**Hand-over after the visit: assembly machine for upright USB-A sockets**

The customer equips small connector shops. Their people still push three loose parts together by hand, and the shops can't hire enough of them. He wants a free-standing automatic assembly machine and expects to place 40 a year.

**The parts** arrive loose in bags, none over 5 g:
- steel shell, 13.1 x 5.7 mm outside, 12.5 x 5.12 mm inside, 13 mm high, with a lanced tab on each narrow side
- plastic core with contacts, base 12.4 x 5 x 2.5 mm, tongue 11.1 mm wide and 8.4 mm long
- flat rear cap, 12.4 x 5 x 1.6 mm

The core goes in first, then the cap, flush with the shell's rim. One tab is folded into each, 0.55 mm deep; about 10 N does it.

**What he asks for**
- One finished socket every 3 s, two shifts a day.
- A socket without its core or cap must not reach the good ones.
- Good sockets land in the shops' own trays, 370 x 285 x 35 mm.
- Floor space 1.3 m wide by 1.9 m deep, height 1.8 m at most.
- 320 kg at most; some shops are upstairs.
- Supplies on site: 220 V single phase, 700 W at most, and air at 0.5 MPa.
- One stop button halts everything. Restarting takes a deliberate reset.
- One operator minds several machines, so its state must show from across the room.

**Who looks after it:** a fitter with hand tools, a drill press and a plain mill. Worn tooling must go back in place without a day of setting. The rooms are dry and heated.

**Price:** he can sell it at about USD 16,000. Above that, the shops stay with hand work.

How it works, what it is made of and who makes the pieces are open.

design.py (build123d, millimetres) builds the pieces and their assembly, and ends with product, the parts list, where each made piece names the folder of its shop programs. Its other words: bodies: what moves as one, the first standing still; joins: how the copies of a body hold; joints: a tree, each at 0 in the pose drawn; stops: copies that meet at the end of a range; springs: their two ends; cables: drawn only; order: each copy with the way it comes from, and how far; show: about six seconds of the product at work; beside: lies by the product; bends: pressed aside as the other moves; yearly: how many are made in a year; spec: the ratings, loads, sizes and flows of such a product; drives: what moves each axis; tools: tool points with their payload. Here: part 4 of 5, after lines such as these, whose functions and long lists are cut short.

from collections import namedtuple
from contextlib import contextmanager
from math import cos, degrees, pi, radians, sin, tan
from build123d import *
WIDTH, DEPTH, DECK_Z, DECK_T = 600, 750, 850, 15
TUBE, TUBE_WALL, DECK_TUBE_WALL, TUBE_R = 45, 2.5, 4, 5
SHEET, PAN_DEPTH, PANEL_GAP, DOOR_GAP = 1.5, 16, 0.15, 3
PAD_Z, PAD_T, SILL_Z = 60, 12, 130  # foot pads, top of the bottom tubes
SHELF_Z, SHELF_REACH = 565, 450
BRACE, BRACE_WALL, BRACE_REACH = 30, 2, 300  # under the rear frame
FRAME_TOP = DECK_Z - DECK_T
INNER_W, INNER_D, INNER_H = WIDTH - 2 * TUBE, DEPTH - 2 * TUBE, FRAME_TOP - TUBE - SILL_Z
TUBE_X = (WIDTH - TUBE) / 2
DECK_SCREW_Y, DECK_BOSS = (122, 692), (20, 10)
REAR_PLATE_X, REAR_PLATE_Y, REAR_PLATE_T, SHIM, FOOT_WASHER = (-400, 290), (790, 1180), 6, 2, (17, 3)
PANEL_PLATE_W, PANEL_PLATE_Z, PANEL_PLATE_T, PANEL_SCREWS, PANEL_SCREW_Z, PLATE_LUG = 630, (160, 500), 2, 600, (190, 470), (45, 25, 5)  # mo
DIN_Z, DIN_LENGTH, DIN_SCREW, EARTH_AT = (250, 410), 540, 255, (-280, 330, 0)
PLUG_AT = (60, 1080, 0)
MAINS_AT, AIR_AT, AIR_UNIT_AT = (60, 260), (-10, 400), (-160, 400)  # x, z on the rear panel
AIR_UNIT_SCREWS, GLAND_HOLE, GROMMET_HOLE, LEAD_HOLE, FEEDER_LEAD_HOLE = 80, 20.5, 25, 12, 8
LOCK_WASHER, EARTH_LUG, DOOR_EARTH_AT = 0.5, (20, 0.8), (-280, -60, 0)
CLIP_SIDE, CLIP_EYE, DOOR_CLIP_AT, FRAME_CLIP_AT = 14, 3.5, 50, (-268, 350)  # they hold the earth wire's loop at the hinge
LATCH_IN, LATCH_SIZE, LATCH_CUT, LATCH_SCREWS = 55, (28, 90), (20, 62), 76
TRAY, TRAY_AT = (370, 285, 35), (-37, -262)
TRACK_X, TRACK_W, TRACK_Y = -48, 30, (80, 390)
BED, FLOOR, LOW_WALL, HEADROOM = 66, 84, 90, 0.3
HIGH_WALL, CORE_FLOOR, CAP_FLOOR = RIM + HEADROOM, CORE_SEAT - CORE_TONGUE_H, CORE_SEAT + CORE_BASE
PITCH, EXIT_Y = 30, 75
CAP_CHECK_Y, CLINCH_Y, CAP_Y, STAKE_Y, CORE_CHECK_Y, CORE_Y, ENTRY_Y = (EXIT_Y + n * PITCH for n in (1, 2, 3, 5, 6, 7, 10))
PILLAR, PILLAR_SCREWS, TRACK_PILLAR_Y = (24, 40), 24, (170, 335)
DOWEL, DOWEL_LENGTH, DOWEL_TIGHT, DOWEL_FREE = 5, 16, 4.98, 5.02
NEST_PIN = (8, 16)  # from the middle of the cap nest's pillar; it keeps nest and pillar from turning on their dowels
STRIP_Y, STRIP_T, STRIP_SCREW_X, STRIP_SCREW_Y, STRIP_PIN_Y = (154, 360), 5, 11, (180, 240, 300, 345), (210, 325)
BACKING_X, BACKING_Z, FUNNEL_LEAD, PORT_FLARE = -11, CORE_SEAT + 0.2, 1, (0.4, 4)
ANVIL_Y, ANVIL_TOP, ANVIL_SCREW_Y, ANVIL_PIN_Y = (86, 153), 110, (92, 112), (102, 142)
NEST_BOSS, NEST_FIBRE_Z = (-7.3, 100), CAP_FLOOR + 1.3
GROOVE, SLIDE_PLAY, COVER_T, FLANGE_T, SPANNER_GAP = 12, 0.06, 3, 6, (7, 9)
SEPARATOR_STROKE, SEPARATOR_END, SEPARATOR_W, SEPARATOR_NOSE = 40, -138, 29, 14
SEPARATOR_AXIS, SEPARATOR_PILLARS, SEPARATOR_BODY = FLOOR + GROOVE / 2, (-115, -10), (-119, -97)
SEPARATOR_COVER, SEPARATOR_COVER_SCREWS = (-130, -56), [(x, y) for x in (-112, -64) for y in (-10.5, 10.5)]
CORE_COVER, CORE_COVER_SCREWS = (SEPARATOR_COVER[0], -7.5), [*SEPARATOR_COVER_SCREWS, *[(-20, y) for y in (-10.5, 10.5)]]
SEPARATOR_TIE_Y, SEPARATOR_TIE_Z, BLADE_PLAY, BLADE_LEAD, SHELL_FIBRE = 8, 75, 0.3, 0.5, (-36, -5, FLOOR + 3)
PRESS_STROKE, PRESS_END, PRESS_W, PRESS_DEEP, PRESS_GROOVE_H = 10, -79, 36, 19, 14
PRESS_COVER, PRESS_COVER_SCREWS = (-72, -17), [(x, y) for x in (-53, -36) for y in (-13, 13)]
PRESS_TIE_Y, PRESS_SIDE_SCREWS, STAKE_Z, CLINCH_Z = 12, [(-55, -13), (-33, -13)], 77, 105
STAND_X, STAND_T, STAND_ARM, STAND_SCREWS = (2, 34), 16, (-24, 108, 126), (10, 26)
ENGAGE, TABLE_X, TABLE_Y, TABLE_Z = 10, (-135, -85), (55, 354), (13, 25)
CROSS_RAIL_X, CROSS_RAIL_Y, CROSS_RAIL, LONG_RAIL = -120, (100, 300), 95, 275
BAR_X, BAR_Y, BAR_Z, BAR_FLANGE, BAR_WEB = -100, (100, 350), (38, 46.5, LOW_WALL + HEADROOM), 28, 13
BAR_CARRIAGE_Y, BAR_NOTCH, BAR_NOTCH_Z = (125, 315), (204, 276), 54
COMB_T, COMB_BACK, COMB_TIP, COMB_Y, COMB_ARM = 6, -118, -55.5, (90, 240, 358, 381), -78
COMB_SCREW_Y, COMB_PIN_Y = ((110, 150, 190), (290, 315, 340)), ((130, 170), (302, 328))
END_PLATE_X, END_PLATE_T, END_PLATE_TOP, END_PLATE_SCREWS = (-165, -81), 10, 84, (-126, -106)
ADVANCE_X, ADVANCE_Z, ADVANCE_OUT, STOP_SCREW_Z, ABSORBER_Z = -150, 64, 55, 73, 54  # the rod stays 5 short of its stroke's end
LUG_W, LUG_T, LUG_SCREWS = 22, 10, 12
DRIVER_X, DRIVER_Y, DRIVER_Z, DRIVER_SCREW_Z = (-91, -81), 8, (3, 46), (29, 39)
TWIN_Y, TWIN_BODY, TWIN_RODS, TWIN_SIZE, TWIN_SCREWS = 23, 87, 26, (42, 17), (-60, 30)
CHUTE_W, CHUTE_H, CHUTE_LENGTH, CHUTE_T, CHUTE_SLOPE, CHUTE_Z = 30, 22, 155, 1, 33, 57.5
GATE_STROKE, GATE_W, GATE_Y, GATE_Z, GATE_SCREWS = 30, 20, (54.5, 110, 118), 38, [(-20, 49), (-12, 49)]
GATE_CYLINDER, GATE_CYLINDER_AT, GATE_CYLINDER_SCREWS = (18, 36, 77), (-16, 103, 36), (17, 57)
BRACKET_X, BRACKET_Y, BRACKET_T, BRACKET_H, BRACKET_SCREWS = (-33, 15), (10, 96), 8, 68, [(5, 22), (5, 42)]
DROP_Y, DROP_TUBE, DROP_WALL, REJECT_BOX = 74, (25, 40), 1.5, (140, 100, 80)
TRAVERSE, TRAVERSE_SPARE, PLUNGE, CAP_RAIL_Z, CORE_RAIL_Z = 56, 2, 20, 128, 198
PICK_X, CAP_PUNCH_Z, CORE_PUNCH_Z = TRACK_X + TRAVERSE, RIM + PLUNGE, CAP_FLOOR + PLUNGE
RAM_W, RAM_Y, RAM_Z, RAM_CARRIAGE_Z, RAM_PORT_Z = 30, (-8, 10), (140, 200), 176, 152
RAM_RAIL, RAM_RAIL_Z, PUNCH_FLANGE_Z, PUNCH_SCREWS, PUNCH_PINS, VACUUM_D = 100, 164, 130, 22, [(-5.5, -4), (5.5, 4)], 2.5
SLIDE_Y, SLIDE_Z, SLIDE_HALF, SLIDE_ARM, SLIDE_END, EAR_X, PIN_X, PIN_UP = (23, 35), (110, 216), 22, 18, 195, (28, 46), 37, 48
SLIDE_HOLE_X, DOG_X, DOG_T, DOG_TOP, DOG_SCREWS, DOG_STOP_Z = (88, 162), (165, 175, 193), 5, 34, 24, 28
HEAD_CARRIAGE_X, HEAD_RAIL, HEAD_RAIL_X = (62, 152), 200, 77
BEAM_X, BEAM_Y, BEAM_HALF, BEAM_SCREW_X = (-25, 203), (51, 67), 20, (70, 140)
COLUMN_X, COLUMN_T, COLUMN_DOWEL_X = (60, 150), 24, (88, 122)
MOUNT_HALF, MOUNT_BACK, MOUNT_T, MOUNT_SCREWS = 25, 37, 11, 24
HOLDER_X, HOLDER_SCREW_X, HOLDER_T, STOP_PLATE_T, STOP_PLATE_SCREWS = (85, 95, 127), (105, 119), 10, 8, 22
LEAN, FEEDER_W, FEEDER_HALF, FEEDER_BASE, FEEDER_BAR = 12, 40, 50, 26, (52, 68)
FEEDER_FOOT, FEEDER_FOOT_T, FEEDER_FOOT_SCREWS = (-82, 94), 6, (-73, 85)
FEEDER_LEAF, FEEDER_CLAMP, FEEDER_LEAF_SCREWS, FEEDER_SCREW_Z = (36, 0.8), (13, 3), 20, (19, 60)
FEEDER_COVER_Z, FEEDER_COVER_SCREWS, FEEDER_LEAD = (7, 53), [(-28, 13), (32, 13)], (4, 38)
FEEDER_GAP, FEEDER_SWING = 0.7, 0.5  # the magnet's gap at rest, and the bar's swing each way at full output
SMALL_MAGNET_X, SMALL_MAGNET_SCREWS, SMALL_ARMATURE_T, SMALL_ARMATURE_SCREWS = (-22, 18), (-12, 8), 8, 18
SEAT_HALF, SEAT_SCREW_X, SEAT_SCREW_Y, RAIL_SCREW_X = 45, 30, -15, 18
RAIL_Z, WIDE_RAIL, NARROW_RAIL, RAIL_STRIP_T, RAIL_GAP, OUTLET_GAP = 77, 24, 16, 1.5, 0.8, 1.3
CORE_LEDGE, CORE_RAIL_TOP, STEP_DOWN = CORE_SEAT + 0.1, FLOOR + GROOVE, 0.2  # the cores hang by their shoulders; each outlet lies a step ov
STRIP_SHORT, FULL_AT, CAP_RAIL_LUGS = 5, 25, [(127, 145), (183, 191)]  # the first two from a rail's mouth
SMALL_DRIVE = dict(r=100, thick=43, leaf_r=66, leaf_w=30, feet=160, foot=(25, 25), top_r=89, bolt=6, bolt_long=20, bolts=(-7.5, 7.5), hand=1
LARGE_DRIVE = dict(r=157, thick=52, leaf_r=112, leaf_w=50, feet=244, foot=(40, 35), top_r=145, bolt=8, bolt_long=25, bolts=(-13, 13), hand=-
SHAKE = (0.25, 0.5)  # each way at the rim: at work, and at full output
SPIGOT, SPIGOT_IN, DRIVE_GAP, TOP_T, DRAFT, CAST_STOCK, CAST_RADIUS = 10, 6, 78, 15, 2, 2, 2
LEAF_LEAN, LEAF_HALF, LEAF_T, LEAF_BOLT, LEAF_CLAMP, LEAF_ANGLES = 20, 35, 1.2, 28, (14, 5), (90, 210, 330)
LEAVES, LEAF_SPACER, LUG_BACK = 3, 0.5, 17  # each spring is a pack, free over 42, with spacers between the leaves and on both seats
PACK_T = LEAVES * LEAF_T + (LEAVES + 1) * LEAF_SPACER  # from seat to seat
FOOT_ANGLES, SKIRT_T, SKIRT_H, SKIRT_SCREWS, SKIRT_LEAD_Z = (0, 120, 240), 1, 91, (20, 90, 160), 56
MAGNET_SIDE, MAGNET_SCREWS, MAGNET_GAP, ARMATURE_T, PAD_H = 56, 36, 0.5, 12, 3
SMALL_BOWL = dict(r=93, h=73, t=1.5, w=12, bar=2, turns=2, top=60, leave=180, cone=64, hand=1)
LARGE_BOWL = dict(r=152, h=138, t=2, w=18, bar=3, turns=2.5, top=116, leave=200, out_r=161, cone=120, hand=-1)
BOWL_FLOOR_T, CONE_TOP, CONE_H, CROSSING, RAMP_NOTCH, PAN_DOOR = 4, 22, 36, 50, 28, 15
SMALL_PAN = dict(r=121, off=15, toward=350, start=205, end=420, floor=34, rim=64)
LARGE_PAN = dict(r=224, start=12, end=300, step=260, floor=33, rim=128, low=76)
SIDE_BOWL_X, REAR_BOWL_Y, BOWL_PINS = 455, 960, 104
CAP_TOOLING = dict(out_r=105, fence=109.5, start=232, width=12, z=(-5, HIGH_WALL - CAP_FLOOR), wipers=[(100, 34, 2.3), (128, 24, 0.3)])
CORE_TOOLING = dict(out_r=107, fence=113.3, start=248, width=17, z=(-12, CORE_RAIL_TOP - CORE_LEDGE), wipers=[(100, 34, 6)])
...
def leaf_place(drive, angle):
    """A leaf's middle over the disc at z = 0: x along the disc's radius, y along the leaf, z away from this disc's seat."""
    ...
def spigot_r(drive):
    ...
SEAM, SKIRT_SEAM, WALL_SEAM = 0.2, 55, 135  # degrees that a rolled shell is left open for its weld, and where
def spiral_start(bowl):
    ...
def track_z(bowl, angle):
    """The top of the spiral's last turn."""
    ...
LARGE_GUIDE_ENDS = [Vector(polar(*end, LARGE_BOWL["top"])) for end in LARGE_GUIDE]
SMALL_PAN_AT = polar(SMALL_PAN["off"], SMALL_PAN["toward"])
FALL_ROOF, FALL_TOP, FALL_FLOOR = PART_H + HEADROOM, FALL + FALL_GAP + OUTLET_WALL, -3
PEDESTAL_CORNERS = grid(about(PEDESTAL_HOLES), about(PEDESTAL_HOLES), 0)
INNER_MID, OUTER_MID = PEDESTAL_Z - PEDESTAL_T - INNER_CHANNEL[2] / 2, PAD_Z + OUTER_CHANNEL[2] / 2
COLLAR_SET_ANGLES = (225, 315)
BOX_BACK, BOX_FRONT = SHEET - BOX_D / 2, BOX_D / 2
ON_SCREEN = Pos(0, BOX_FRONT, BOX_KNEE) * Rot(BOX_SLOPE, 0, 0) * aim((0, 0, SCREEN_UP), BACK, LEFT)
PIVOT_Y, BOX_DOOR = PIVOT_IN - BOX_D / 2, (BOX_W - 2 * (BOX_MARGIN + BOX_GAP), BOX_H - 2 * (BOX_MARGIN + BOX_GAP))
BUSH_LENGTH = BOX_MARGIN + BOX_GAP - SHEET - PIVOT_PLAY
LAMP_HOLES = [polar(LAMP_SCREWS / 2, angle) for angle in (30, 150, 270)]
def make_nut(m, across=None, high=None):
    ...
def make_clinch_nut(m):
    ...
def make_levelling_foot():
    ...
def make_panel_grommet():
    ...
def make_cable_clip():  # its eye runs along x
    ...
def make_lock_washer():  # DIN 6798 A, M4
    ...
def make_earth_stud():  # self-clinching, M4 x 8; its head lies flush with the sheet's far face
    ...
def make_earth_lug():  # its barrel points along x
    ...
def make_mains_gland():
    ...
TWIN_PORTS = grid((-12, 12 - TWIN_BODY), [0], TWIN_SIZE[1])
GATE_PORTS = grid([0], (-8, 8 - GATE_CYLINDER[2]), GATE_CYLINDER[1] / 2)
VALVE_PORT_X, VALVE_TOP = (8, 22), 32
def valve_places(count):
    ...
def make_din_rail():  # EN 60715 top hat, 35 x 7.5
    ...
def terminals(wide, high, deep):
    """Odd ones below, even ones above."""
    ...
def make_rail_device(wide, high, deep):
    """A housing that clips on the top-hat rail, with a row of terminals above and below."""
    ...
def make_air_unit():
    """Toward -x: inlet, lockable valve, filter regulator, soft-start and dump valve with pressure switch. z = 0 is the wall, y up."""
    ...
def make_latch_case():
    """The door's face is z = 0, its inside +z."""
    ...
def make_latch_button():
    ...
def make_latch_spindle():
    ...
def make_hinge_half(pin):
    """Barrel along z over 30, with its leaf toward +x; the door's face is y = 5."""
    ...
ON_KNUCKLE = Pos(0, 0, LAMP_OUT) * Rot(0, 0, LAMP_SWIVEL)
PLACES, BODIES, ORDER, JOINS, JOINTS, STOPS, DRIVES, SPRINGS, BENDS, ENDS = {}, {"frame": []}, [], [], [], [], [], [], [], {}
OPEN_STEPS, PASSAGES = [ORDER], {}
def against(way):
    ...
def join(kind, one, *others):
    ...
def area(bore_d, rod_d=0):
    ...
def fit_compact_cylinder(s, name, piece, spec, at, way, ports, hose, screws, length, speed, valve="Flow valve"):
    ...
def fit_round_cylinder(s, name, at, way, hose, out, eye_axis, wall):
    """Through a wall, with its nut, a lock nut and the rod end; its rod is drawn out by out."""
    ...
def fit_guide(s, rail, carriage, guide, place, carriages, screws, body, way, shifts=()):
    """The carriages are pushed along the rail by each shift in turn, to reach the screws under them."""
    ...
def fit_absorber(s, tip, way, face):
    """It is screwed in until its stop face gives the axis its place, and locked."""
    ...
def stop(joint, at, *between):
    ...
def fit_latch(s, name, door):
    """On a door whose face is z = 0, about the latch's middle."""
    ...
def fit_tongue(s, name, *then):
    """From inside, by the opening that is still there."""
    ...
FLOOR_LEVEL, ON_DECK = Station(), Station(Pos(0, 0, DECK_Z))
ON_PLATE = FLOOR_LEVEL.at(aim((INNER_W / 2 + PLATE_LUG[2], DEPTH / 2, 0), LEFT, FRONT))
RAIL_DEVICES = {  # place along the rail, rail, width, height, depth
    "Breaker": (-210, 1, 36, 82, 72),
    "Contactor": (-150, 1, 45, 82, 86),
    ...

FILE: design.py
def fit_cabinet():
    s, half, top, rows = FLOOR_LEVEL, TUBE / 2, FRAME_TOP - TUBE / 2, (TUBE / 2, DEPTH - TUBE / 2)
    sides, sill, rear_z = about(2 * TUBE_X), SILL_Z - TUBE / 2, REAR_Z - SHIM - REAR_PLATE_T - TUBE / 2
    posts = [[s.put("Upright", Pos(x, y, PAD_Z + PAD_T)) for y in rows] for x in sides]
    cross = {}
    for row, z in ((0, sill), (1, sill), (0, SHELF_Z - half), (0, top), (1, top)):
        cross[row, z] = s.put("Cross tube", aim((-INNER_W / 2, rows[row], z), RIGHT, UP), (FRONT, BACK)[row])
        join("weld", cross[row, z], posts[0][row], posts[1][row])
    sills, tops = [], []
    for pair, x, out in zip(posts, sides, (LEFT, RIGHT)):
        for names, piece, z in ((sills, "Side tube", sill), (tops, "Deck tube", top)):
            names.append(s.put(piece, aim((x, TUBE, z), BACK, UP), out))
            join("weld", names[-1], *pair)
        join("weld", tops[-1], *s.put_all("Deck boss", [Pos(x, y, FRAME_TOP - DECK_BOSS[1]) for y in DECK_SCREW_Y], UP, 20))
        for post, y in zip(pair, rows):
            join("weld", post, s.put("Foot pad", Pos(x, y, PAD_Z), DOWN, 20))
    for post, y, inward in zip(posts[1], (TUBE, DEPTH - TUBE), (BACK, FRONT)):
        join("weld", post, *s.put_all("Plate lug", [aim((INNER_W / 2 + PLATE_LUG[2], y, z), RIGHT, inward) for z in PANEL_SCREW_Z], LEFT))
    frames = []
    for row, y, z, way in ((0, 0, SHELF_Z - half, FRONT), (1, DEPTH, rear_z, BACK)):
        arms = [s.put("Shelf arm", aim((x, y, z), way, inward), way) for x, inward in zip(sides, (RIGHT, LEFT))]
        rail = s.put("Shelf rail", aim((-WIDTH / 2, y + way[1] * (SHELF_REACH - half), z), RIGHT, against(way)), way)
        for arm, pair in zip(arms, posts):
            join("weld", arm, pair[row], rail)
        frames.append([*arms, rail])
    for x, pair, arm in zip(sides, posts, frames[1]):
        place = Pos(x, DEPTH, rear_z - half - BRACE_LENGTH * cos(pi / 4)) * aim((0, 0, 0), (0, 1, 1), (0, -1, 1)) * Pos(BRACE / 2, 0, 0)
        join("weld", s.put("Brace", place, BACK), pair[1], arm)
    plate = s.put("Feeder plate", Pos(0, 0, REAR_Z - SHIM - REAR_PLATE_T))
    join("weld", plate, *frames[1])
    fronts, rears = [pair[0] for pair in posts], [pair[1] for pair in posts]
    floor = s.put("Floor panel", aim((0, DEPTH / 2, SILL_Z), DOWN, RIGHT), DOWN, 60)
    join("weld", floor, *sills, s.put("Drop tube", Pos(TRACK_X, DROP_Y, DROP_Z[0]), UP, FRAME_TOP))
    join("weld", s.put("Shelf top", aim((0, (TUBE - SHELF_REACH) / 2, SHELF_Z), DOWN, RIGHT)), *frames[0])
    join("weld", s.put("Front panel", aim((0, 0, (FRAME_TOP - TUBE + SHELF_Z) / 2), BACK, LEFT), FRONT), *fronts)
    join("weld", s.put("Knee panel", aim((0, 0, (SHELF_Z - TUBE + SILL_Z) / 2), BACK, LEFT), FRONT), *fronts)
    join("weld", s.put("Rear panel", aim((0, DEPTH, PANEL_MID), FRONT, RIGHT), BACK, 30), *rears)
    join("weld", s.put("Side panel", aim((WIDTH / 2, DEPTH / 2, PANEL_MID), LEFT, FRONT), RIGHT), *posts[1])
    keeper = s.put("Keeper", aim((PAN_DEPTH - WIDTH / 2, DEPTH - TUBE, PANEL_MID), RIGHT, FRONT), LEFT)
    join("weld", keeper, rears[0])

    on_door = s.at(aim((-WIDTH / 2, DEPTH / 2, PANEL_MID), RIGHT, BACK), "cabinet door")
    pivot, stud = (-WIDTH / 2 - 5, TUBE + DOOR_GAP / 2), on_door.at(Pos(DOOR_EARTH_AT) * Rot(0, 0, -90))
    with on_door.group("cabinet door", DOWN):
        door = on_door.put("Cabinet door")
        join("press", door, stud.put("Earth stud", way=DOWN))
        stud.put("Lock washer", Pos(0, 0, SHEET))
        stud.put("Earth lug", Pos(0, 0, SHEET + LOCK_WASHER))
        stud.nuts(4, [(0, 0, SHEET + LOCK_WASHER + EARTH_LUG[1])], UP)
        join("glue", door, stud.put("Cable clip", Pos(DOOR_CLIP_AT, 0, SHEET)))
    stud.end("door clip", (DOOR_CLIP_AT, 0, SHEET + CLIP_EYE), RIGHT)
    on_upright = s.at(aim((FRAME_CLIP_AT[0], TUBE, FRAME_CLIP_AT[1]), BACK, UP))
    join("glue", fronts[0], on_upright.put("Cable clip", travel=30, then=[(0, 100, 0), (FRAME_TOP, 0, 0)]))
    on_upright.end("frame clip", (0, 0, CLIP_EYE), RIGHT)
    stud.end("door earth lug", (EARTH_LUG[0], 0, SHEET + LOCK_WASHER + 2.5), RIGHT)
    for z in about(INNER_H - 200, PANEL_MID):
        pin, socket = s.unit([("Hinge pin half", aim((*pivot, z - 30), UP, FRONT)), ("Hinge socket half", aim((*pivot, z + 30), DOWN, BACK), "cabinet door")], LEFT)
        join("weld", pin, fronts[0])
        join("weld", socket, door)
    s.joint("cabinet door", "hinge", "frame", (*pivot, PANEL_MID), UP, (0, 181), after={"cabinet latch": 90}, holds_by="hand")
    on_latch, out = on_door.at(Pos(DOOR_W / 2 - LATCH_IN, 0, 0)), (0, 0, FRAME_TOP)
    fit_latch(on_latch, "cabinet latch", "cabinet door")
    fit_tongue(on_latch, "cabinet latch", (0, 0, 50), (0, FRAME_TOP, 0))

    for x, y, _ in grid(sides, rows, 0):
        with s.group(f"foot {x:.0f} {y:.0f}", DOWN, 20):
            s.put("Levelling foot", Pos(x, y, 0))
            s.nuts(12, [(x, y, PAD_Z - NUT[12][1])], UP, travel=30)
    s.put("Mains gland", aim((MAINS_AT[0], DEPTH, MAINS_AT[1]), BACK), BACK, 20)
    s.put("Gland nut", aim((MAINS_AT[0], DEPTH - SHEET, MAINS_AT[1]), FRONT), FRONT, 60, then=[out])
    s.put("Panel grommet", aim((AIR_AT[0], DEPTH, AIR_AT[1]), FRONT), BACK, 20)
    on_wall = s.at(aim((AIR_UNIT_AT[0], DEPTH, AIR_UNIT_AT[1]), BACK, LEFT))
    on_wall.put("Air unit")
    on_wall.screws(5, 10, grid(about(AIR_UNIT_SCREWS), [40], 3), DOWN)
    on_wall.nuts(5, grid(about(AIR_UNIT_SCREWS), [40], -SHEET), DOWN, travel=60, then=[(0, FRAME_TOP, 0)])
    with ON_PLATE.group("controls", UP, 60, [(0, FRAME_TOP, 0)]):
        join("press", ON_PLATE.put("Mounting plate"), *ON_PLATE.put_all("Clinch nut M4", [aim(point, DOWN) for point in PLATE_NUTS], DOWN, 10))
        for row, z in enumerate(DIN_Z):
            rail = ON_PLATE.put("Top-hat rail", Pos(0, z, PANEL_PLATE_T))
            ON_PLATE.screws(4, 8, grid(about(2 * DIN_SCREW), [z], PANEL_PLATE_T + 1), DOWN, kind="Button screw")
            for piece, (x, on, *size) in RAIL_DEVICES.items():
                if on == row:
                    join("snap", ON_PLATE.put(piece, Pos(x, z, PANEL_PLATE_T)), rail)
                    for n, point in enumerate(terminals(*size), 1):
                        ON_PLATE.at(Pos(x, z, PANEL_PLATE_T)).end(f"{piece.lower()} {n}", point, UP)
        earth = ON_PLATE.at(Pos(*EARTH_AT[:2], PANEL_PLATE_T))
        earth.put("Lock washer")
        earth.put("Earth lug", Pos(0, 0, LOCK_WASHER))
        earth.screws(4, 8, [(0, 0, LOCK_WASHER + EARTH_LUG[1])], DOWN, kind="Button screw")
    ON_PLATE.screws(5, 10, grid(about(PANEL_SCREWS), PANEL_SCREW_Z, PANEL_PLATE_T), DOWN, then=[(0, 0, 120), (0, FRAME_TOP, 0)])
    earth.end("earth lug", (EARTH_LUG[0], 0, LOCK_WASHER + 2.5), RIGHT)
    on_wall.end("air unit outlet", (-75, 0, 25), LEFT)
    on_wall.end("air unit branch", (-60, 18, 25), BACK)
    on_wall.end("air unit coil", (-32, -55, 25), FRONT)
    s.put("Mains plug", Pos(PLUG_AT))
    s.at(Pos(PLUG_AT)).end("mains plug", (0, -22, 13), FRONT)
    PASSAGES["gland"] = [(MAINS_AT[0], DEPTH + y, MAINS_AT[1]) for y in (-14, 28)]
    PASSAGES["rear grommet"] = [(AIR_AT[0], y, AIR_AT[1]) for y in about(14, DEPTH)]
    s.put("Reject box", Pos(TRACK_X, DROP_Y, 0), FRONT, 150)
    join("rests", s.put("Tray", Pos(*TRAY_AT, SHELF_Z)), "Shelf top-1")


def fit_pillars(deck):
    s = ON_DECK
    s.pins(deck, PILLAR_DOWELS + COLUMN_DOWELS, UP, "Dowel", DOWEL_LENGTH)
    s.pins(deck, [moved(ON_CAP_NEST, (*NEST_PIN, 0))])
    for n, place in enumerate(PILLAR_PLACES):
        pillar = s.put("Nest pillar" if place is ON_CAP_NEST else "Pillar", place)
        join("press", pillar, s.put("Diamond pin" if n % 2 else "Dowel", place * Pos(0, 0, BED - DOWEL_LENGTH / 2) * Rot(0, 0, 90), travel=20))
        if place is ON_CAP_NEST:
            s.pins(pillar, [moved(place, (*NEST_PIN, BED))])
    s.pins(s.put("Track", ON_TRACK), grid([TRACK_X + STRIP_SCREW_X], STRIP_PIN_Y + ANVIL_PIN_Y, HIGH_WALL))
    s.put("Cap nest", Pos(PICK_X, CAP_Y, 0))
    s.put("Shell separator block", ON_SHELL_SEPARATOR)
    s.put("Core separator block", ON_CORE_SEPARATOR)
    s.screws(6, 90, [(x, y, -DECK_T) for x, y, _ in UNDER_DECK], UP)
    s.screws(4, 40, [(TRACK_X + TRACK_W / 2, y, SEPARATOR_TIE_Z) for y in about(2 * SEPARATOR_TIE_Y, ENTRY_Y)], LEFT)
    s.fibre("cap", (PICK_X - PILLAR[0] / 2, CAP_Y, NEST_FIBRE_Z), LEFT)
    s.at(ON_SHELL_SEPARATOR).fibre("shell separator", (*SHELL_FIBRE[:2], BED), DOWN, "Side fibre head", 25)
    s.at(ON_CORE_SEPARATOR).fibre("core separator", (-SEPARATOR_STROKE, 0, BED), DOWN, "Long fibre head", 20)


def fit_track_strips():
    s = ON_DECK.at(ON_TRACK)
    for piece, screws, part, y in (("Track strip", STRIP_SCREW_Y, "core", CORE_CHECK_Y), ("Anvil", ANVIL_SCREW_Y, "cap", CAP_CHECK_Y)):
        s.put(piece)
        s.screws(3, 10, grid([STRIP_SCREW_X], screws, STRIP_TOP), DOWN, kind="Button screw")
        s.fibre(f"{part} check", (0, y, STRIP_TOP), UP)


def fit_separator(place, name, hose, blade_piece, cover_piece, cover_screws):
    s, top = ON_DECK.at(place), FLOOR + GROOVE
    s.put(blade_piece, Pos(0, 0, SEPARATOR_AXIS), body=name)
    screws = [(SEPARATOR_END, y, SEPARATOR_AXIS + z) for y, z in diagonal(SEPARATOR_CYLINDER)]
    fit_compact_cylinder(s, name, "Separator cylinder", SEPARATOR_CYLINDER, (SEPARATOR_END, 0, SEPARATOR_AXIS), RIGHT, UP, hose, screws, 70, 200)
    s.put(cover_piece, Pos(0, 0, top))
    s.screws(3, 8, [(*at, top + COVER_T) for at in cover_screws], DOWN, kind="Button screw")


def fit_side_press(s, name, slider_piece, ports, way):
    top = PRESS_GROOVE_H / 2
    with s.group(name, way):
        s.put("Press block")
        s.put(slider_piece, body=name)
        screws = [(PRESS_END, y, z) for y, z in diagonal(PRESS_CYLINDER)]
        fit_compact_cylinder(s, name, "Press cylinder", PRESS_CYLINDER, (PRESS_END, 0, 0), RIGHT, ports, FRONT, screws, 50, 100)
        s.put("Press cover", Pos(0, 0, top))
        s.screws(3, 8, [(*at, top + COVER_T) for at in PRESS_COVER_SCREWS], DOWN, kind="Button screw")


def fit_transfer():
    s, table, comb = ON_DECK, ON_DECK.at(Pos(), "engage"), ON_DECK.at(Pos(), "advance")
    for y in CROSS_RAIL_Y:
        fit_guide(s, "Cross rail", "Long carriage", GUIDE_12_LONG, Pos(CROSS_RAIL_AT, y, 0), [CROSS_RAIL_X - CROSS_RAIL_AT], CROSS_RAIL_SCREWS, "engage", UP, (-ENGAGE, 2 * ENGAGE))
    table.put("Transfer table")
    table.screws(3, 10, [(*at, TABLE_Z[1] - 5) for at in TABLE_SCREWS], DOWN)
    fit_guide(table, "Long rail", "Small carriage", GUIDE_12, Pos(BAR_X, LONG_RAIL_Y, TABLE_Z[1]) * Rot(0, 0, 90), [y - LONG_RAIL_Y for y in BAR_CARRIAGE_Y], [y - LONG_RAIL_Y for y in LONG_RAIL_SCREWS], "advance", UP)
    with comb.group("comb bar"):
        bar = comb.put("Comb bar")
        comb.pins(bar, grid([BAR_X], COMB_PIN_Y[0] + COMB_PIN_Y[1], BAR_Z[2]))
        comb.put("Advance lug", Pos(0, LUG_Y, LUG_Z), LEFT)
        comb.screws(4, 20, [(BAR_X + BAR_WEB / 2, y, LUG_Z) for y in about(LUG_SCREWS, LUG_Y)], LEFT)
    comb.screws(3, 12, [(*at, BAR_Z[1]) for at in BAR_SCREWS], DOWN)
    table.put("Stop plate", aim((BAR_X, TABLE_Y[1], sum(TABLE_Z) / 2 + BEAM_MID), LEFT, BACK), BACK)
    table.screws(4, 16, grid(about(STOP_PLATE_SCREWS, BAR_X), [TABLE_Y[1] + STOP_PLATE_T], sum(TABLE_Z) / 2), FRONT)
    stop("advance", 0, bar, fit_absorber(table, (BAR_X, BAR_Y[1], sum(TABLE_Z) / 2 + STOP_OFFSET), BACK, TABLE_Y[1] + STOP_PLATE_T - BAR_Y[1]))
    front = END_PLATE_Y[0]
    with table.group("end plate"):
        table.put("Transfer end plate")
        by = fit_round_cylinder(table, "advance", (ADVANCE_X, front, ADVANCE_Z), BACK, LEFT, ADVANCE_OUT, UP, END_PLATE_T)
        with table.group("stop screw", FRONT, 45):
            stop("advance", PITCH, bar, table.put("Stop screw", aim((BAR_X, BAR_Y[0] - PITCH - 35, STOP_SCREW_Z), FRONT)))
            table.put("Thin nut M6", aim((BAR_X, front, STOP_SCREW_Z), FRONT), BACK, 30)
        fit_absorber(table, (BAR_X, BAR_Y[0] - PITCH, ABSORBER_Z), FRONT, BAR_Y[0] - PITCH - front)
    table.screws(5, 16, grid(END_PLATE_SCREWS, [front + 5], sum(TABLE_Z) / 2), BACK)
    comb.screws(6, 20, [(ADVANCE_X, LUG_Y, ADVANCE_Z + ROD_END_W / 2)], DOWN)
    place = Pos(TWIN_FACE, TWIN_Y, 0)
    with s.group("engage cylinder", FRONT):
        twin = s.unit([("Twin-rod cylinder", place), ("Twin rods", place, "engage")])
        table.put("Engage lug", way=RIGHT)
        table.screws(3, 14, [(DRIVER_X[1], y, TWIN_SIZE[1] / 2) for y in about(16, TWIN_Y)], LEFT)
        s.valves("engage", [moved(place, port) for port in TWIN_PORTS], UP, LEFT, piece="Black flow valve")
    s.at(place).end("engage switches", (-45, -9, TWIN_SIZE[1] + 2), LEFT)
    s.screws(4, 20, grid([TWIN_FACE + TWIN_SCREWS[0]], about(TWIN_SCREWS[1], TWIN_Y), TWIN_SIZE[1] - 4), DOWN)
    table.screws(4, 45, [(sum(DRIVER_X) / 2, DRIVER_Y, z) for z in DRIVER_SCREW_Z], BACK)
    s.air_axis("engage", "frame", (TWIN_FACE, TWIN_Y, TWIN_SIZE[1] / 2), RIGHT, ENGAGE, twin, 2 * area(10), 150)
    s.air_axis("advance", "engage", (ADVANCE_X, front, ADVANCE_Z), FRONT, PITCH, by, area(16, 6), 200)

    for piece, screws in zip(("Front comb", "Rear comb"), COMB_SCREW_Y):
        comb.put(piece, Pos(0, 0, BAR_Z[2]))
        comb.screws(3, 10, grid([BAR_X], screws, BAR_Z[2] + COMB_T - 3), DOWN)
    fit_side_press(s.at(Pos(TRACK_X, STAKE_Y, STAKE_Z)), "stake", "Stake slider", UP, LEFT)
    s.screws(4, 40, [(TRACK_X + TRACK_W / 2, y, STAKE_Z) for y in about(2 * PRESS_TIE_Y, STAKE_Y)], LEFT)


def fit_chute():
    s, place = ON_DECK, Pos(GATE_CYLINDER_AT)
    with s.group("chute", FRONT):
        s.put("Gate bracket")
        by = s.unit([("Gate cylinder", place), ("Gate cylinder rods", place, "gate")], RIGHT)
        s.screws(3, 25, [moved(place, (GATE_CYLINDER[0] / 2, -y, 0)) for y in GATE_CYLINDER_SCREWS], LEFT)
        s.put("Chute", ON_CHUTE, LEFT)
        holes = [Vector(moved(ON_CHUTE, point)) for point in CHUTE_HOLES]
        s.screws(3, 12, [point + Vector(BRACKET_T, 0, 0) for point in holes], LEFT)
        s.nuts(3, [point - Vector(CHUTE_T, 0, 0) for point in holes], LEFT, travel=6, then=[(0, 0, 40)])
        s.put("Gate", way=BACK, body="gate")
        s.screws(3, 12, [(x, GATE_Y[2], z) for x, z in GATE_SCREWS], FRONT, "gate")
    s.screws(6, 16, [(*at, BRACKET_T) for at in BRACKET_SCREWS], DOWN)
    s.valves("gate", [moved(place, port) for port in GATE_PORTS], UP, RIGHT)
    s.at(place).end("gate switches", (GATE_CYLINDER[0] / 2, -GATE_CYLINDER[2] / 2, 10), RIGHT)
    s.air_axis("gate", "frame", GATE_CYLINDER_AT, BACK, GATE_STROKE, by, area(10), 200)


def fit_clinch_press():
    s = ON_DECK
    with s.group("clinch station"):
        s.put("Press stand", Pos(0, sum(STAND_Y) / 2, 0))
        fit_side_press(s.at(Pos(TRACK_X, CLINCH_Y, CLINCH_Z) * Rot(0, 180, 0)), "clinch", "Press slider", DOWN, BACK)
        s.screws(5, 20, [(TRACK_X - x, STAND_Y[0] + 5.5, CLINCH_Z - z) for x, z in PRESS_SIDE_SCREWS], BACK)
    s.screws(4, 35, grid([TRACK_X + BACKING_X], about(2 * PRESS_TIE_Y, CLINCH_Y), CLINCH_Z), RIGHT)
    s.screws(6, 25, grid(STAND_SCREWS, [sum(STAND_Y) / 2], -DECK_T), UP)


def fit_linear_feeder(part, x, width, rail_top):
    name, lead = f"{part} feeder", FRONT if part == "core" else BACK
    s = ON_DECK.at(FEEDER_PLACES[part])
    top = s.at(Pos(), name)
    with s.group(name, UP):
        s.put("Feeder base")
        magnet = s.put("Feeder magnet")
        s.screws(4, 25, grid(SMALL_MAGNET_SCREWS, [0], 7), UP)
        with s.group(f"{name} bar"):
            bar = top.put("Feeder bar")
            armature = top.put("Feeder armature", way=DOWN)
            top.screws(4, 16, grid([ARMATURE_X], about(SMALL_ARMATURE_SCREWS), FEEDER_BAR[1] - 6), DOWN)
        for side in (-1, 1):
            out, (mid_x, mid_z) = leaf_way(side), leaning(side, sum(FEEDER_SCREW_Z) / 2)
            place = aim((mid_x, 0, mid_z), out, (sin(radians(LEAN)), 0, cos(radians(LEAN))))
            leaf = s.put("Feeder leaf", place, out, 20)
            for station, along in zip((s, top), about(LEAF_SPAN)):
                clamp = station.put("Feeder clamp", place * Pos(along, 0, FEEDER_LEAF[1]), out, 20)
                station.screws(4, 12, [moved(place, (along, y, FEEDER_LEAF[1] + FEEDER_CLAMP[1])) for y in about(FEEDER_LEAF_SCREWS)], against(out))
            BENDS.extend([[leaf, bar], [leaf, clamp]])
        for side, y in ((FRONT, -FEEDER_W / 2), (BACK, FEEDER_W / 2 + SHEET)):
            s.put("Feeder cover", aim((0, y, 0), FRONT, RIGHT), side)
            s.screws(3, 6, [(at, side[1] * (FEEDER_W / 2 + SHEET), z) for at, z in FEEDER_COVER_SCREWS], against(side), kind="Button screw")
        s.put("Feeder grommet", aim((FEEDER_LEAD[0], lead[1] * FEEDER_W / 2, FEEDER_LEAD[1]), lead), lead, 10)
        top.put("Rail seat", Pos(FEEDER_BAR_X, width / 2, 0))
        top.screws(4, 12, grid(about(2 * SEAT_SCREW_X, FEEDER_BAR_X), [SEAT_SCREW_Y], FEEDER_BAR[1] + 4.5), DOWN)
    s.end(name, (FEEDER_LEAD[0], 16 * lead[1], FEEDER_LEAD[1]), lead)
    PASSAGES[f"{name} cover"] = [s.point((FEEDER_LEAD[0], y * lead[1], FEEDER_LEAD[1])) for y in (FEEDER_W / 2 - 1, FEEDER_W / 2 + 3)]
    s.screws(6, 14, grid(FEEDER_FOOT_SCREWS, [0], FEEDER_FOOT_T), DOWN)
    top.put(f"{part.title()} rail")
    top.screws(3, 20 if width == NARROW_RAIL else 30, grid(about(2 * RAIL_SCREW_X, FEEDER_BAR_X), [-width / 2], RAIL_SCREW_Z), BACK)
    top.put(f"{part.title()} rail strip", Pos(0, 0, rail_top))
    top.screws(3, 6, [(*at, rail_top + RAIL_STRIP_T) for at in strip_screws(x, width)], DOWN, kind="Button screw")
    if part == "shell":
        top.fibre("shell full", SHELL_FULL, BACK)
    else:
        with top.group(f"{part} full fibre", UP, 8):
            top.fibre(f"{part} full", (x[1] - FULL_AT, 0, rail_top + 5), UP)
            top.nuts(3, [(x[1] - FULL_AT, 0, rail_top + RAIL_STRIP_T + NUT[3][1])], DOWN)
    s.joint(name, "slide", "frame", (FEEDER_BAR_X, 0, FEEDER_SCREW_Z[1]), leaf_way(-1), (-FEEDER_SWING, FEEDER_SWING))  # no guide: the bar swings on its two leaves
    DRIVES.append({"joint": name, "by": [magnet, armature], "rated": 25, "peak": 40, "speed": 125})


def fit_head(part, y, rail_z, punch_piece, spec, length, ports, hose, valve):
    traverse, plunge = f"{part} traverse", f"{part} plunge"
    s = ON_DECK.at(Pos(PICK_X, y, 0))
    beam, slide, ram = s.at(Pos(0, 0, rail_z)), s.at(Pos(), traverse), s.at(Pos(), plunge)
    with s.group(f"{part} head"):
        s.pin_pair(s.put(f"{part.title()} column", Pos(0, BEAM_MID, 0)), grid(COLUMN_DOWEL_X, [BEAM_MID], rail_z - BEAM_HALF))
        beam.put("Beam")
        beam.screws(6, 45, grid(BEAM_SCREW_X, [BEAM_MID], BEAM_HALF - 7), DOWN)
        fit_guide(beam, "Head rail", "Large carriage", GUIDE_15, aim((HEAD_RAIL_X, BEAM_Y[0], 0), FRONT, RIGHT), [x - HEAD_RAIL_X for x in HEAD_CARRIAGE_X], [x - HEAD_RAIL_X for x in HEAD_RAIL_SCREWS], traverse, FRONT, [-GUIDE_15["pitch"]])
        with slide.group(f"{part} slide", FRONT):
            carrier, dog = slide.put(f"{part.title()} slide"), slide.put("Stop dog", Pos(0, 0, rail_z), BACK)
            slide.screws(4, 12, dog_screws(SLIDE_Y[1] + DOG_T, rail_z), FRONT, kind="Button screw")
        slide.screws(3, 12, [(x, SLIDE_Y[0] + 3.5, z) for x, _, z in slide_screws(rail_z)], BACK)
        beam.put("Stop plate", Pos(BEAM_X[1], 0, 0), RIGHT)
        beam.screws(4, 16, [(BEAM_X[1] + STOP_PLATE_T, BEAM_MID, z) for z in about(STOP_PLATE_SCREWS)], LEFT)
        stop(traverse, 0, carrier, fit_absorber(beam, (SLIDE_END, sum(SLIDE_Y) / 2, 0), RIGHT, BEAM_X[1] + STOP_PLATE_T - SLIDE_END))
        with s.group(f"{traverse} cylinder", UP):
            beam.put("Cylinder holder")
            by = fit_round_cylinder(beam, traverse, (HOLDER_X[1], PULL_Y, PIN_UP), LEFT, BACK, TRAVERSE_SPARE, BACK, HOLDER_X[1] - HOLDER_X[0])
            stop(traverse, TRAVERSE, dog, fit_absorber(beam, (DOG_X[0] - TRAVERSE, DOG_Y, DOG_STOP_Z), LEFT, DOG_X[0] - TRAVERSE - HOLDER_X[0]))
        beam.screws(5, 20, grid(HOLDER_SCREW_X, [BEAM_MID], BEAM_HALF + HOLDER_T), DOWN)
        slide.screws(6, 20, [(PIN_X, SLIDE_Y[0] - ROD_END_W, rail_z + PIN_UP)], BACK)
        beam.air_axis(traverse, "frame", (HOLDER_X[1], PULL_Y, PIN_UP), LEFT, TRAVERSE, by, area(16), 150)
        fit_guide(slide, "Ram rail", "Small carriage", GUIDE_12, aim((0, SLIDE_Y[0], RAM_RAIL_Z), FRONT, UP), [RAM_CARRIAGE_Z - RAM_RAIL_Z], [z - RAM_RAIL_Z for z in RAM_RAIL_SCREWS], plunge, FRONT)
        ram.pins(ram.put("Ram", way=FRONT), [(*at, RAM_Z[0]) for at in PUNCH_PINS], DOWN)
        ram.screws(3, 16, [(x, RAM_Y[0] + 5, z) for x, _, z in RAM_SCREWS], BACK)
        ram.put(punch_piece, way=DOWN)
        ram.screws(3, 16, grid(about(PUNCH_SCREWS), [0], PUNCH_FLANGE_Z), UP)
        ram.valves(f"{part} vacuum", [(0, RAM_Y[0], RAM_PORT_Z)], FRONT, RIGHT, piece="Vacuum elbow")
        slide.put("Cylinder mount", Pos(0, 0, SLIDE_Z[1]))
        top = SLIDE_Z[1] + MOUNT_T
        slide.screws(5, 16, grid(about(MOUNT_SCREWS), [sum(SLIDE_Y) / 2], top - 5.5), DOWN)
        screws = [(*at, top) for at in diagonal(spec, 1 if spec is CAP_CYLINDER else -1)]
        fit_compact_cylinder(slide, plunge, f"{part.title()} cylinder", spec, (0, 0, top), DOWN, ports, hose, screws, length, 100, valve)
    s.screws(6, 25, grid(BEAM_SCREW_X, [BEAM_MID], -DECK_T), UP)


def fit_manifold(s, piece, name, count, screws, length):
    s.put(piece, way=LEFT)
    s.screws(4, length, grid(*map(about, screws), 14), DOWN)
    for n, y in enumerate(valve_places(count), 1):
        for port, x in zip("AB", VALVE_PORT_X):
            s.end(f"{name} {n} {port}", (x, y, VALVE_TOP), UP)
    s.end(f"{name} inlet", (12, -screws[1] / 2 - 16, 7), FRONT)
    s.end(f"{name} plug", (-11, -screws[1] / 2 - 14, 7), FRONT)


def fit_controller(s, n):
    side, plug = CONTROLLER[0] / 2, Pos(CONTROLLER[0] / 2, *CONTROLLER_PLUG)
    s.unit([("Feeder controller", Pos()), ("Controller keypad", Pos(0, 0, CONTROLLER[2] - 0.6)), *[("Controller plug", plug)] * (n in PLUGGED)])
    s.screws(4, 8, grid(about(CONTROLLER_SCREWS), [0], 2), DOWN, kind="Button screw")
    s.end(f"controller {n} output", (-side - 22, -18, 36), LEFT)
    s.end(f"controller {n} supply", (-side - 10, 18, 36), LEFT)
    s.end(f"controller {n} run", *((moved(plug, (36, 0, 0)), RIGHT) if n in PLUGGED else ((-side - 8, 18, 14), LEFT)))

def fit_deck():
    s = ON_DECK
    with s.group("deck"):
        deck = s.put("Deck")
        join("snap", deck, *s.put_all("Deck grommet", [Pos(*at, -DECK_T) for at in DECK_HOLES.values()], UP, 25))
        fit_pillars(deck)
        fit_separator(ON_SHELL_SEPARATOR, "shell separator", FRONT, "Separator blade", "Separator cover", SEPARATOR_COVER_SCREWS)
        fit_separator(ON_CORE_SEPARATOR, "core separator", BACK, "Core blade", "Core separator cover", CORE_COVER_SCREWS)
        fit_transfer()
        fit_track_strips()
        fit_chute()
        fit_linear_feeder("cap", CAP_RAIL, NARROW_RAIL, HIGH_WALL)
        fit_linear_feeder("shell", SHELL_RAIL, WIDE_RAIL, HIGH_WALL)
        fit_linear_feeder("core", CORE_RAIL, WIDE_RAIL, CORE_RAIL_TOP)
        fit_clinch_press()
        fit_head("core", CORE_Y, CORE_RAIL_Z, "Core punch", CORE_CYLINDER, 55, FRONT, RIGHT, "Flow valve")
        fit_head("cap", CAP_Y, CAP_RAIL_Z, "Pick punch", CAP_CYLINDER, 70, RIGHT, BACK, "Black flow valve")
        s.put_all("Spacer", map(Pos, grid(*map(about, MANIFOLD_SCREWS, MANIFOLD_AT), 0)))
        fit_manifold(s.at(Pos(*MANIFOLD_AT, MANIFOLD_Z)), "Valve manifold", "valve", VALVES, MANIFOLD_SCREWS, 55)
        fit_manifold(s.at(Pos(*JETS_AT, 0) * Rot(0, 0, 180)), "Jet valves", "jet valve", JETS, JET_SCREWS, 20)
        for n, (x, y) in enumerate(CONTROLLERS_AT, 1):
            fit_controller(s.at(Pos(x, y, 0) * Rot(0, 0, 180 if x < 0 else 0)), n)
    PASSAGES.update({f"{name} hole": [s.point((*at, z)) for z in (4, -DECK_T - 4)] for name, at in DECK_HOLES.items()})
    s.screws(8, 25, grid(about(2 * TUBE_X), DECK_SCREW_Y, 0), DOWN, kind="Flat screw")


ON_BOX = ON_DECK.at(Pos(*POST_AT, BOX_Z) * Rot(0, 0, BOX_TURN))
ON_LAMP = ON_BOX.at(aim((-BOX_W / 2, *LAMP_AT), LEFT, FRONT))


def fit_post():
    s, seat = ON_DECK.at(Pos(*POST_AT, 0)), COLLAR[1] - 9
    top = s.at(Pos(0, 0, BOX_Z) * Rot(0, 180, 0))
    s.put("Post grommet", Pos(0, 0, -DECK_T), UP, 25)
    s.put("Post collar")
    s.screws(5, 35, [(x, y, seat) for x, y, _ in POST_SCREWS], DOWN)
    s.put("Post", Pos(0, 0, COLLAR_SEAT))
    top.put("Post collar", way=DOWN)
    for collar in (s, top):
        for angle in COLLAR_SET_ANGLES:
            collar.put("Set screw", aim(polar(POST_D / 2 + 16, angle, COLLAR_SET_Z), polar(1, angle)), polar(1, angle), 18)

    box, screen = ON_BOX, ON_BOX.at(ON_SCREEN)
    on_door = box.at(aim((0, -BOX_D / 2, BOX_H / 2), BACK, LEFT))
    on_latch, screen_screws = on_door.at(Pos(BOX_DOOR[0] / 2 - LATCH_IN, 0, 0), "box door"), grid(*map(about, SCREEN_SCREWS), 0)
    with box.group("control box"):
        shell = box.put("Box shell")
        join("press", shell, *screen.put_all("Clinch nut M4", [aim((x, y, -SHEET), DOWN) for x, y, _ in screen_screws], DOWN, 10))
        foot = box.put("Box foot", Pos(0, 0, SHEET), FRONT, BOX_D)
        box.put("Box grommet", way=DOWN, travel=20)
        with box.group("lamp side", LEFT):
            sides = [box.put("Box lamp side", aim((-BOX_W / 2, 0, 0), RIGHT, BACK))]
            join("press", sides[0], *ON_LAMP.put_all("Clinch nut M5", [aim((x, y, -SHEET), DOWN) for x, y, _ in LAMP_HOLES], DOWN, 10))
            ON_LAMP.put("Small grommet", Pos(0, 0, -SHEET), UP, 10)
        sides.append(box.put("Box side", aim((BOX_W / 2 - SHEET, 0, 0), RIGHT, BACK), RIGHT))
        bushes = box.put_all("Hinge bush", [Pos(PIVOT_X, PIVOT_Y, z) for z in (SHEET, BOX_H - SHEET - BUSH_LENGTH)], FRONT)
        join("weld", shell, foot, *sides, *bushes)
        join("weld", sides[0], box.put("Box keeper", aim((SHEET - BOX_W / 2, PAN_DEPTH - BOX_D / 2, BOX_H / 2), BACK, RIGHT), FRONT))
        join("weld", on_door.put("Box frame", way=DOWN), shell, foot, *sides, *bushes)
        for piece, x in zip(("Stop button", "Reset button", "Start button"), BUTTON_X):
            box.put(piece, aim((x, BOX_FRONT, BUTTON_Z), BACK), BACK)
            box.end(piece.lower(), (x, BOX_FRONT - 40, BUTTON_Z), FRONT)
        box.put_all("Button nut", [aim((x, BOX_FRONT - SHEET, BUTTON_Z), FRONT) for x in BUTTON_X], FRONT, 150)
        with on_door.group("box door", DOWN, 20, [(0, STAY_HOOK[1], 0), (0, 0, -BOX_D)]):
            stay = Pos(PIVOT_X, PIVOT_Y, BOX_MARGIN + BOX_GAP + SHEET + STAY_T) * Rot(0, 180, 0)
            join("weld", on_door.put("Box door", body="box door"), box.put("Door stay", stay, BACK, body="box door"))
            fit_latch(on_latch, "box latch", "box door")
        for bush, z, way in zip(bushes, (0, BOX_H - PIVOT_PIN), (DOWN, UP)):
            join("press", bush, box.put("Pivot pin", Pos(PIVOT_X, PIVOT_Y, z), way, PIVOT_PIN + 2))
        fit_tongue(on_latch, "box latch", (-30, 0, 0), (0, 0, BOX_D))
        screen.put("Touch screen")
        screen.screws(4, 12, [(x, y, 6) for x, y, _ in screen_screws], DOWN, kind="Button screw")
        tower, z = ON_KNUCKLE * Rot(-90 - LAMP_LEAN, 0, 0), LAMP_BASE[1]
        parts = [("Lamp foot", Pos()), ("Lamp base", tower)]
        for lens, over in (("Green lens", "Lamp ring"), ("Amber lens", "Lamp ring"), ("Red lens", "Lamp cap")):
            parts += [(lens, tower * Pos(0, 0, z)), (over, tower * Pos(0, 0, z + LENS_H))]
            z += LENS_H + LAMP_RING
        ON_LAMP.unit(parts)
        for x, y, _ in LAMP_HOLES:
            ON_LAMP.screws(5, 12, [(x, y, 6)], DOWN, then=[(3 * x, 3 * y, 0)])
    for x, y, _ in POST_SCREWS:
        top.screws(5, 35, [(x, y, seat)], DOWN, then=[(8 * x, 8 * y, 0)])
    screen.end("touch screen", (0, 20, -28), DOWN)
    ON_LAMP.end("lamp", (0, 0, LAMP_OUT - 16), DOWN)
    PASSAGES["lamp hole"] = [ON_LAMP.point((0, 0, z)) for z in (4, -4)]
    PASSAGES["post"] = [s.point((0, 0, z)) for z in (BOX_Z + SHEET + BOX_FOOT[1] + 4, -DECK_T - 4)]
    box.joint("box door", "hinge", "frame", (PIVOT_X, PIVOT_Y, BOX_H / 2), UP, (0, 90), after={"box latch": 90}, holds_by="hand")
    stop("box door", 90, "Door stay-1", foot)


def fit_wiper(s, piece, bowl, angle, lean, gap):
    return s.put(piece, Rot(0, 0, angle) * Pos(bowl["r"] - bowl["t"] - 0.1, 0, track_z(bowl, angle) + gap) * Rot(0, 0, bowl["hand"] * (90 + lean)))


def sorter_place(bowl):
    return Rot(0, 0, bowl["sorter"]) * aim((bowl["r"], 0, track_z(bowl, bowl["sorter"]) + SORTER_UP), RIGHT, (0, bowl["hand"], 0))


def fit_small_bowl(s, part):
    """Returns what is welded to the wall."""
    bowl, tray, top = SMALL_BOWL, SMALL_PAN, SMALL_BOWL["top"]
    tooling, selector_piece = (CAP_TOOLING, "Small selector") if part == "cap" else (CORE_TOOLING, "Core selector")
    spiral = s.put("Small spiral", Rot(0, 0, spiral_start(bowl)))
    selector = s.put(selector_piece, Pos(0, 0, top - bowl["bar"]))
    floor = s.put("Small pan floor", Pos(*SMALL_PAN_AT[:2], tray["floor"] - SHEET), DOWN)
    rim = s.put("Small pan wall", Pos(SMALL_PAN_AT))
    end = s.put("Small pan end", Pos(SMALL_PAN_AT) * aim(polar(tray["r"], tray["end"], tray["floor"] - SHEET), polar(1, tray["end"] + 90), polar(-1, tray["end"])), DOWN)
    spout = s.put(f"{part.title()} outlet", Pos(0, tooling["out_r"], top))
    stay = s.put("Small gusset", Pos(0, 0, top + tooling["z"][0] - GUSSET_T), DOWN)
    join("weld", rim, floor, end)
    join("weld", selector, spout, s.put("Small guide", Pos(0, 0, top)), s.put(f"{part.title()} fence", Pos(0, 0, top)))
    join("weld", spout, stay, s.put("Outlet strip", Pos(0, tooling["out_r"] + tooling["width"] / 2, top + tooling["z"][1])))
    return spiral, selector, floor, spout, stay, *[fit_wiper(s, "Small wiper", bowl, *sizes) for sizes in tooling["wipers"]]


def fit_large_bowl(s, part):
    bowl, tray, t = LARGE_BOWL, LARGE_PAN, LARGE_BOWL["t"]
    spiral = s.put("Large spiral", Rot(0, 0, spiral_start(bowl)))
    bridge = s.put("Large bridge", Pos(0, 0, bowl["top"] - bowl["bar"]), LEFT)
    start, along = LARGE_GUIDE_ENDS[0], (LARGE_GUIDE_ENDS[1] - LARGE_GUIDE_ENDS[0]).normalized()
    join("weld", bridge, s.put("Large guide", aim(start, along.cross(Vector(UP)), along), LEFT))
    selector = s.put("Large selector", way=BACK)
    join("weld", selector, s.put("Shell fence", Rot(0, 0, SEAM)))
    floor = s.put("Large pan floor", Pos(0, 0, tray["floor"] - t), DOWN)
    rim = s.put("Large pan wall")
    ends = [s.put("Large pan end", aim(polar(tray["r"], angle, tray["floor"] - t), polar(1, angle + 90), polar(-1, angle)) * Pos(0, 0, back), DOWN) for angle, back in ((tray["start"], -t), (tray["end"], 0))]
    spout, cheek = (s.put(piece, Pos(bowl["out_r"], 0, bowl["out_z"]) * Rot(0, 0, 90), RIGHT) for piece in (f"{part.title()} outlet", "Outlet cheek"))
    stay = s.put("Large gusset", Pos(0, 0, bowl["out_z"] + FALL_FLOOR) * Rot(0, 0, -90) * Rot(0, 180, 0), DOWN)
    join("weld", rim, floor, *ends)
    join("weld", spout, selector, cheek, stay)
    return spiral, bridge, selector, floor, spout, stay, fit_wiper(s, "Large wiper", bowl, *SHELL_WIPER)


def fit_leaf_pack(s, name, size, drive):
    """Stacked on the bench and set between the base's seat, which is under it, and the top's, which is over it. Returns the leaves."""
    ends, outward, leaves = ((1, "frame"), (-1, name)), (-drive["hand"], 0, 0), []
    with s.group(f"{size.lower()} leaf pack {len(SPRINGS) // LEAVES + 1}", outward, 70):
        for n in range(LEAVES + 1):
            z, spaced = n * (LEAF_SPACER + LEAF_T) - PACK_T / 2, ends[:1] if n == 0 else ends[1:] if n == LEAVES else ends
            if n:
                leaves.append(s.put(f"{size} leaf", Pos(0, 0, z - LEAF_T), UP, 10))
                s.leaf_spring(leaves[-1], name, (0, -LEAF_BOLT, z - LEAF_T / 2), (0, LEAF_BOLT, z - LEAF_T / 2))
            s.step([s.copy(f"{size} leaf spacer", Pos(0, -side * LEAF_BOLT, z), body) for side, body in spaced], UP, 10)
    for side, body in ends:
        under, face = (side * (PACK_T / 2 - LEAF_SPACER + t) for t in (0, LEAF_CLAMP[1]))
        s.put(f"{size} leaf clamp", Pos(0, -side * LEAF_BOLT, min(under, face)), outward, 70, body)
        s.screws(drive["bolt"], drive["bolt_long"], grid(drive["bolts"], [-side * LEAF_BOLT], face), (0, 0, -side), body)
    return leaves


def fit_bowl_feeder(part, size, place, shimmed=True):
    """Shims set each magnet's gap, and a rear outlet to its rail; the pedestal sets the third."""
    drive, sizes = (SMALL_DRIVE, SMALL_BOWL) if size == "Small" else (LARGE_DRIVE, LARGE_BOWL)
    name, ground, thick = f"{part} bowl", FLOOR_LEVEL.at(place), drive["thick"]
    s = ground.at(Pos(0, 0, drive["foot"][1] + thick))

    def feet(z):
        return [polar(drive["feet"] / 2, angle, z) for angle in FOOT_ANGLES]

    if shimmed:
        ground.put_all("Shim pack", map(Pos, feet(-SHIM)))
    top, bowl = s.at(Pos(0, 0, DRIVE_GAP) * Rot(0, 180, 0), name), s.at(Pos(0, 0, DRIVE_GAP + TOP_T), name)
    with s.group(f"{part} drive", UP, 60):
        s.put(f"{size} drive base")
        ground.put_all(f"{size} rubber foot", map(Pos, feet(0)), DOWN, 20)
        s.put_all("Shim pack", map(Pos, grid(about(MAGNET_SCREWS), [0], PAD_H)))
        magnet = s.put("Bowl magnet", Pos(0, 0, PAD_H + SHIM))
        s.screws(6, 55 if size == "Small" else 65, grid(about(MAGNET_SCREWS), [0], 5 - thick), UP)
        with s.group(f"{part} drive top"):
            plate = top.put(f"{size} drive top")
            if size == "Large":
                bowl.pins(plate, grid(about(BOWL_PINS), [0], BOWL_FLOOR_T - 0.5 - DOWEL_LENGTH / 2), UP, "Dowel", DOWEL_LENGTH)
            armature = top.put("Bowl armature", Pos(0, 0, PAD_H))
            top.screws(6, 20, grid(about(MAGNET_SCREWS), [0], 8 - TOP_T), UP)
        leaves = [leaf for angle in LEAF_ANGLES for leaf in fit_leaf_pack(s.at(leaf_place(drive, angle)), name, size, drive)]
        s.put(f"{size} skirt", Pos(0, 0, -SPIGOT), UP, 130)
        for angle in SKIRT_SCREWS:
            s.screws(4, 8, [polar(spigot_r(drive) + SKIRT_T, angle, -SPIGOT / 2)], polar(-1, angle), kind="Button screw")
        s.put("Cord grip", aim((0, SHEET - SKIRT_T - spigot_r(drive), SKIRT_LEAD_Z - SPIGOT), FRONT), FRONT, 10)
    s.end(name, (0, -MAGNET_SIDE / 2, SKIRT_LEAD_Z - SPIGOT), FRONT)
    PASSAGES[f"{name} skirt"] = [s.point((0, y, SKIRT_LEAD_Z - SPIGOT)) for y in about(14, -spigot_r(drive))]
    if shimmed:
        seats = feet(-SHIM - REAR_PLATE_T - FOOT_WASHER[1])
        ground.put_all("Foot washer", map(Pos, seats), DOWN, 20)
        ground.screws(6, 18, seats, UP)
    else:
        ground.screws(6, 12, feet(-PEDESTAL_T), UP)
    sorter, sorted_by_air = bowl.at(sorter_place(sizes)), part != "cap"
    with s.group(name):
        wall, floor = bowl.put(f"{size} bowl wall"), bowl.put(f"{size} bowl floor", way=DOWN)
        join("weld", wall, floor, *(fit_small_bowl if size == "Small" else fit_large_bowl)(bowl, part))
        if sorted_by_air:
            join("weld", wall, sorter.put("Sorter pad", travel=20))
            sorter.fibre(f"{part} sorter", (-SORTER_HOLES / 2, 0, SORTER[2]), UP)
            sorter.valves(f"{part} jet", [(SORTER_HOLES / 2, 0, SORTER[2])], UP, FRONT, piece="Jet elbow")
    bowl.put(f"{size} cone", Pos(0, 0, BOWL_FLOOR_T))
    bowl.screws(8, 55, [(0, 0, BOWL_FLOOR_T + CONE_H)], DOWN)
    work, swing = (round(degrees(shake / sizes["r"]), 2) for shake in SHAKE)
    s.joint(name, "hinge", "frame", (0, 0, DRIVE_GAP / 2), UP, (-swing, swing), flexes=leaves[0])  # all the leaves bend, and the bowl rises up to 0.13 as it twists
    DRIVES.append({"joint": name, "by": [magnet, armature], "rated": 5, "peak": 8, "speed": round(2 * pi * drive["hz"] * work)})


def fit_pedestal():
    s, under = FLOOR_LEVEL.at(Pos(*PEDESTAL_AT, 0)), PAD_Z - PEDESTAL_BASE_T
    faces = [s, s.at(Rot(0, 0, 180))]
    with s.group("pedestal", RIGHT):
        base = s.put("Pedestal base", Pos(0, 0, under))
        join("weld", base, *[face.put("Outer channel", aim((0, -CHANNEL_Y - PEDESTAL_T, OUTER_MID), BACK, LEFT)) for face in faces])
        for x, y, _ in PEDESTAL_CORNERS:
            with s.group(f"pedestal foot {x:.0f} {y:.0f}", DOWN, 25):
                s.put("Levelling foot", Pos(x, y, 0))
                s.nuts(12, [(x, y, under - NUT[12][1])], UP, travel=35)
        s.put_all("Dome nut", [Pos(x, y, PAD_Z) for x, y, _ in PEDESTAL_CORNERS], UP, 20)
        with s.group("pedestal table", UP, 350):
            table = s.put("Pedestal top", Pos(0, 0, PEDESTAL_Z - PEDESTAL_T))
            join("weld", table, *[face.put("Inner channel", aim((0, -CHANNEL_Y, INNER_MID), BACK, LEFT), DOWN) for face in faces])
        for face in faces:
            y = -CHANNEL_Y - PEDESTAL_T
            seats = [(0, y, CLAMP_Z), *[(x, y, CLAMP_LOW_Z[0]) for x in about(2 * CLAMP_X)]]
            face.put_all("Large washer", [aim(seat, FRONT) for seat in seats], FRONT, 20)
            face.screws(10, 25, [(x, y - 2.5, z) for x, y, z in seats], BACK)
            face.put_all("Large washer", [aim((x, y + 2 * PEDESTAL_T, z), BACK) for x, y, z in seats], BACK, 60, then=[(PEDESTAL, 0, 0)])
            face.nuts(10, [(x, y + 2 * PEDESTAL_T + 2.5, z) for x, y, z in seats], BACK, travel=60, then=[(PEDESTAL, 0, 0)])


fit_cabinet()
fit_deck()
fit_post()
fit_bowl_feeder("shell", "Large", Pos(*SHELL_BOWL_AT, REAR_Z))
fit_bowl_feeder("core", "Small", Pos(*CORE_BOWL_AT, REAR_Z) * Rot(0, 0, 90))
fit_pedestal()
fit_bowl_feeder("cap", "Small", Pos(*SIDE_BOWL_AT, PEDESTAL_Z), shimmed=False)


def copies(piece, shape):
    return [place * shape for place in PLACES[piece]]


if __name__ == "__main__":
    assembly = Compound(children=[
        *copies("Upright", make_upright()),  # Upright
        *copies("Cross tube", make_cross_tube()),  # Cross tube
        *copies("Side tube", make_side_tube()),  # Side tube
        *copies("Deck tube", make_deck_tube()),  # Deck tube
        *copies("Deck boss", make_deck_boss()),  # Deck boss
        *copies("Foot pad", make_foot_pad()),  # Foot pad
        *copies("Plate lug", make_plate_lug()),  # Plate lug
        *copies("Shelf arm", make_shelf_arm()),  # Shelf arm
        *copies("Shelf rail", make_shelf_rail()),  # Shelf rail
        *copies("Brace", make_brace()),  # Brace
        *copies("Feeder plate", make_feeder_plate()),  # Feeder plate
        *copies("Floor panel", make_floor_panel()),  # Floor panel
        *copies("Shelf top", make_shelf_top()),  # Shelf top
        *copies("Front panel", make_front_panel()),  # Front panel
        *copies("Knee panel", make_knee_panel()),  # Knee panel
        *copies("Rear panel", make_rear_panel()),  # Rear panel
        *copies("Side panel", make_side_panel()),  # Side panel
        *copies("Keeper", make_keeper()),  # Keeper
        *copies("Cabinet door", make_cabinet_door()),  # Cabinet door
        *copies("Earth stud", make_earth_stud()),  # Earth stud
        *copies("Lock washer", make_lock_washer()),  # Lock washer
        *copies("Earth lug", make_earth_lug()),  # Earth lug
        *copies("Cable clip", make_cable_clip()),  # Cable clip
        *copies("Hinge pin half", make_hinge_half(True)),  # Hinge pin half
        *copies("Hinge socket half", make_hinge_half(False)),  # Hinge socket half
        *copies("Latch", make_latch_case()),  # Latch
        *copies("Latch button", make_latch_button()),  # Latch button
        *copies("Latch spindle", make_latch_spindle()),  # Latch spindle
        *copies("Latch tongue", make_latch_tongue()),  # Latch tongue
        *copies("Levelling foot", make_levelling_foot()),  # Levelling foot
        *copies("Mains gland", make_mains_gland()),  # Mains gland
        *copies("Gland nut", make_nut(20, 25, 6)),  # Gland nut
        *copies("Panel grommet", make_panel_grommet()),  # Panel grommet
        *copies("Air unit", make_air_unit()),  # Air unit
        *copies("Mounting plate", make_mounting_plate()),  # Mounting plate
        *copies("Clinch nut M4", make_clinch_nut(4)),  # Clinch nut M4
        *copies("Top-hat rail", make_din_rail()),  # Top-hat rail
        *copies("Sensor terminals", make_rail_device(*RAIL_DEVICES["Sensor terminals"][2:])),  # Sensor terminals
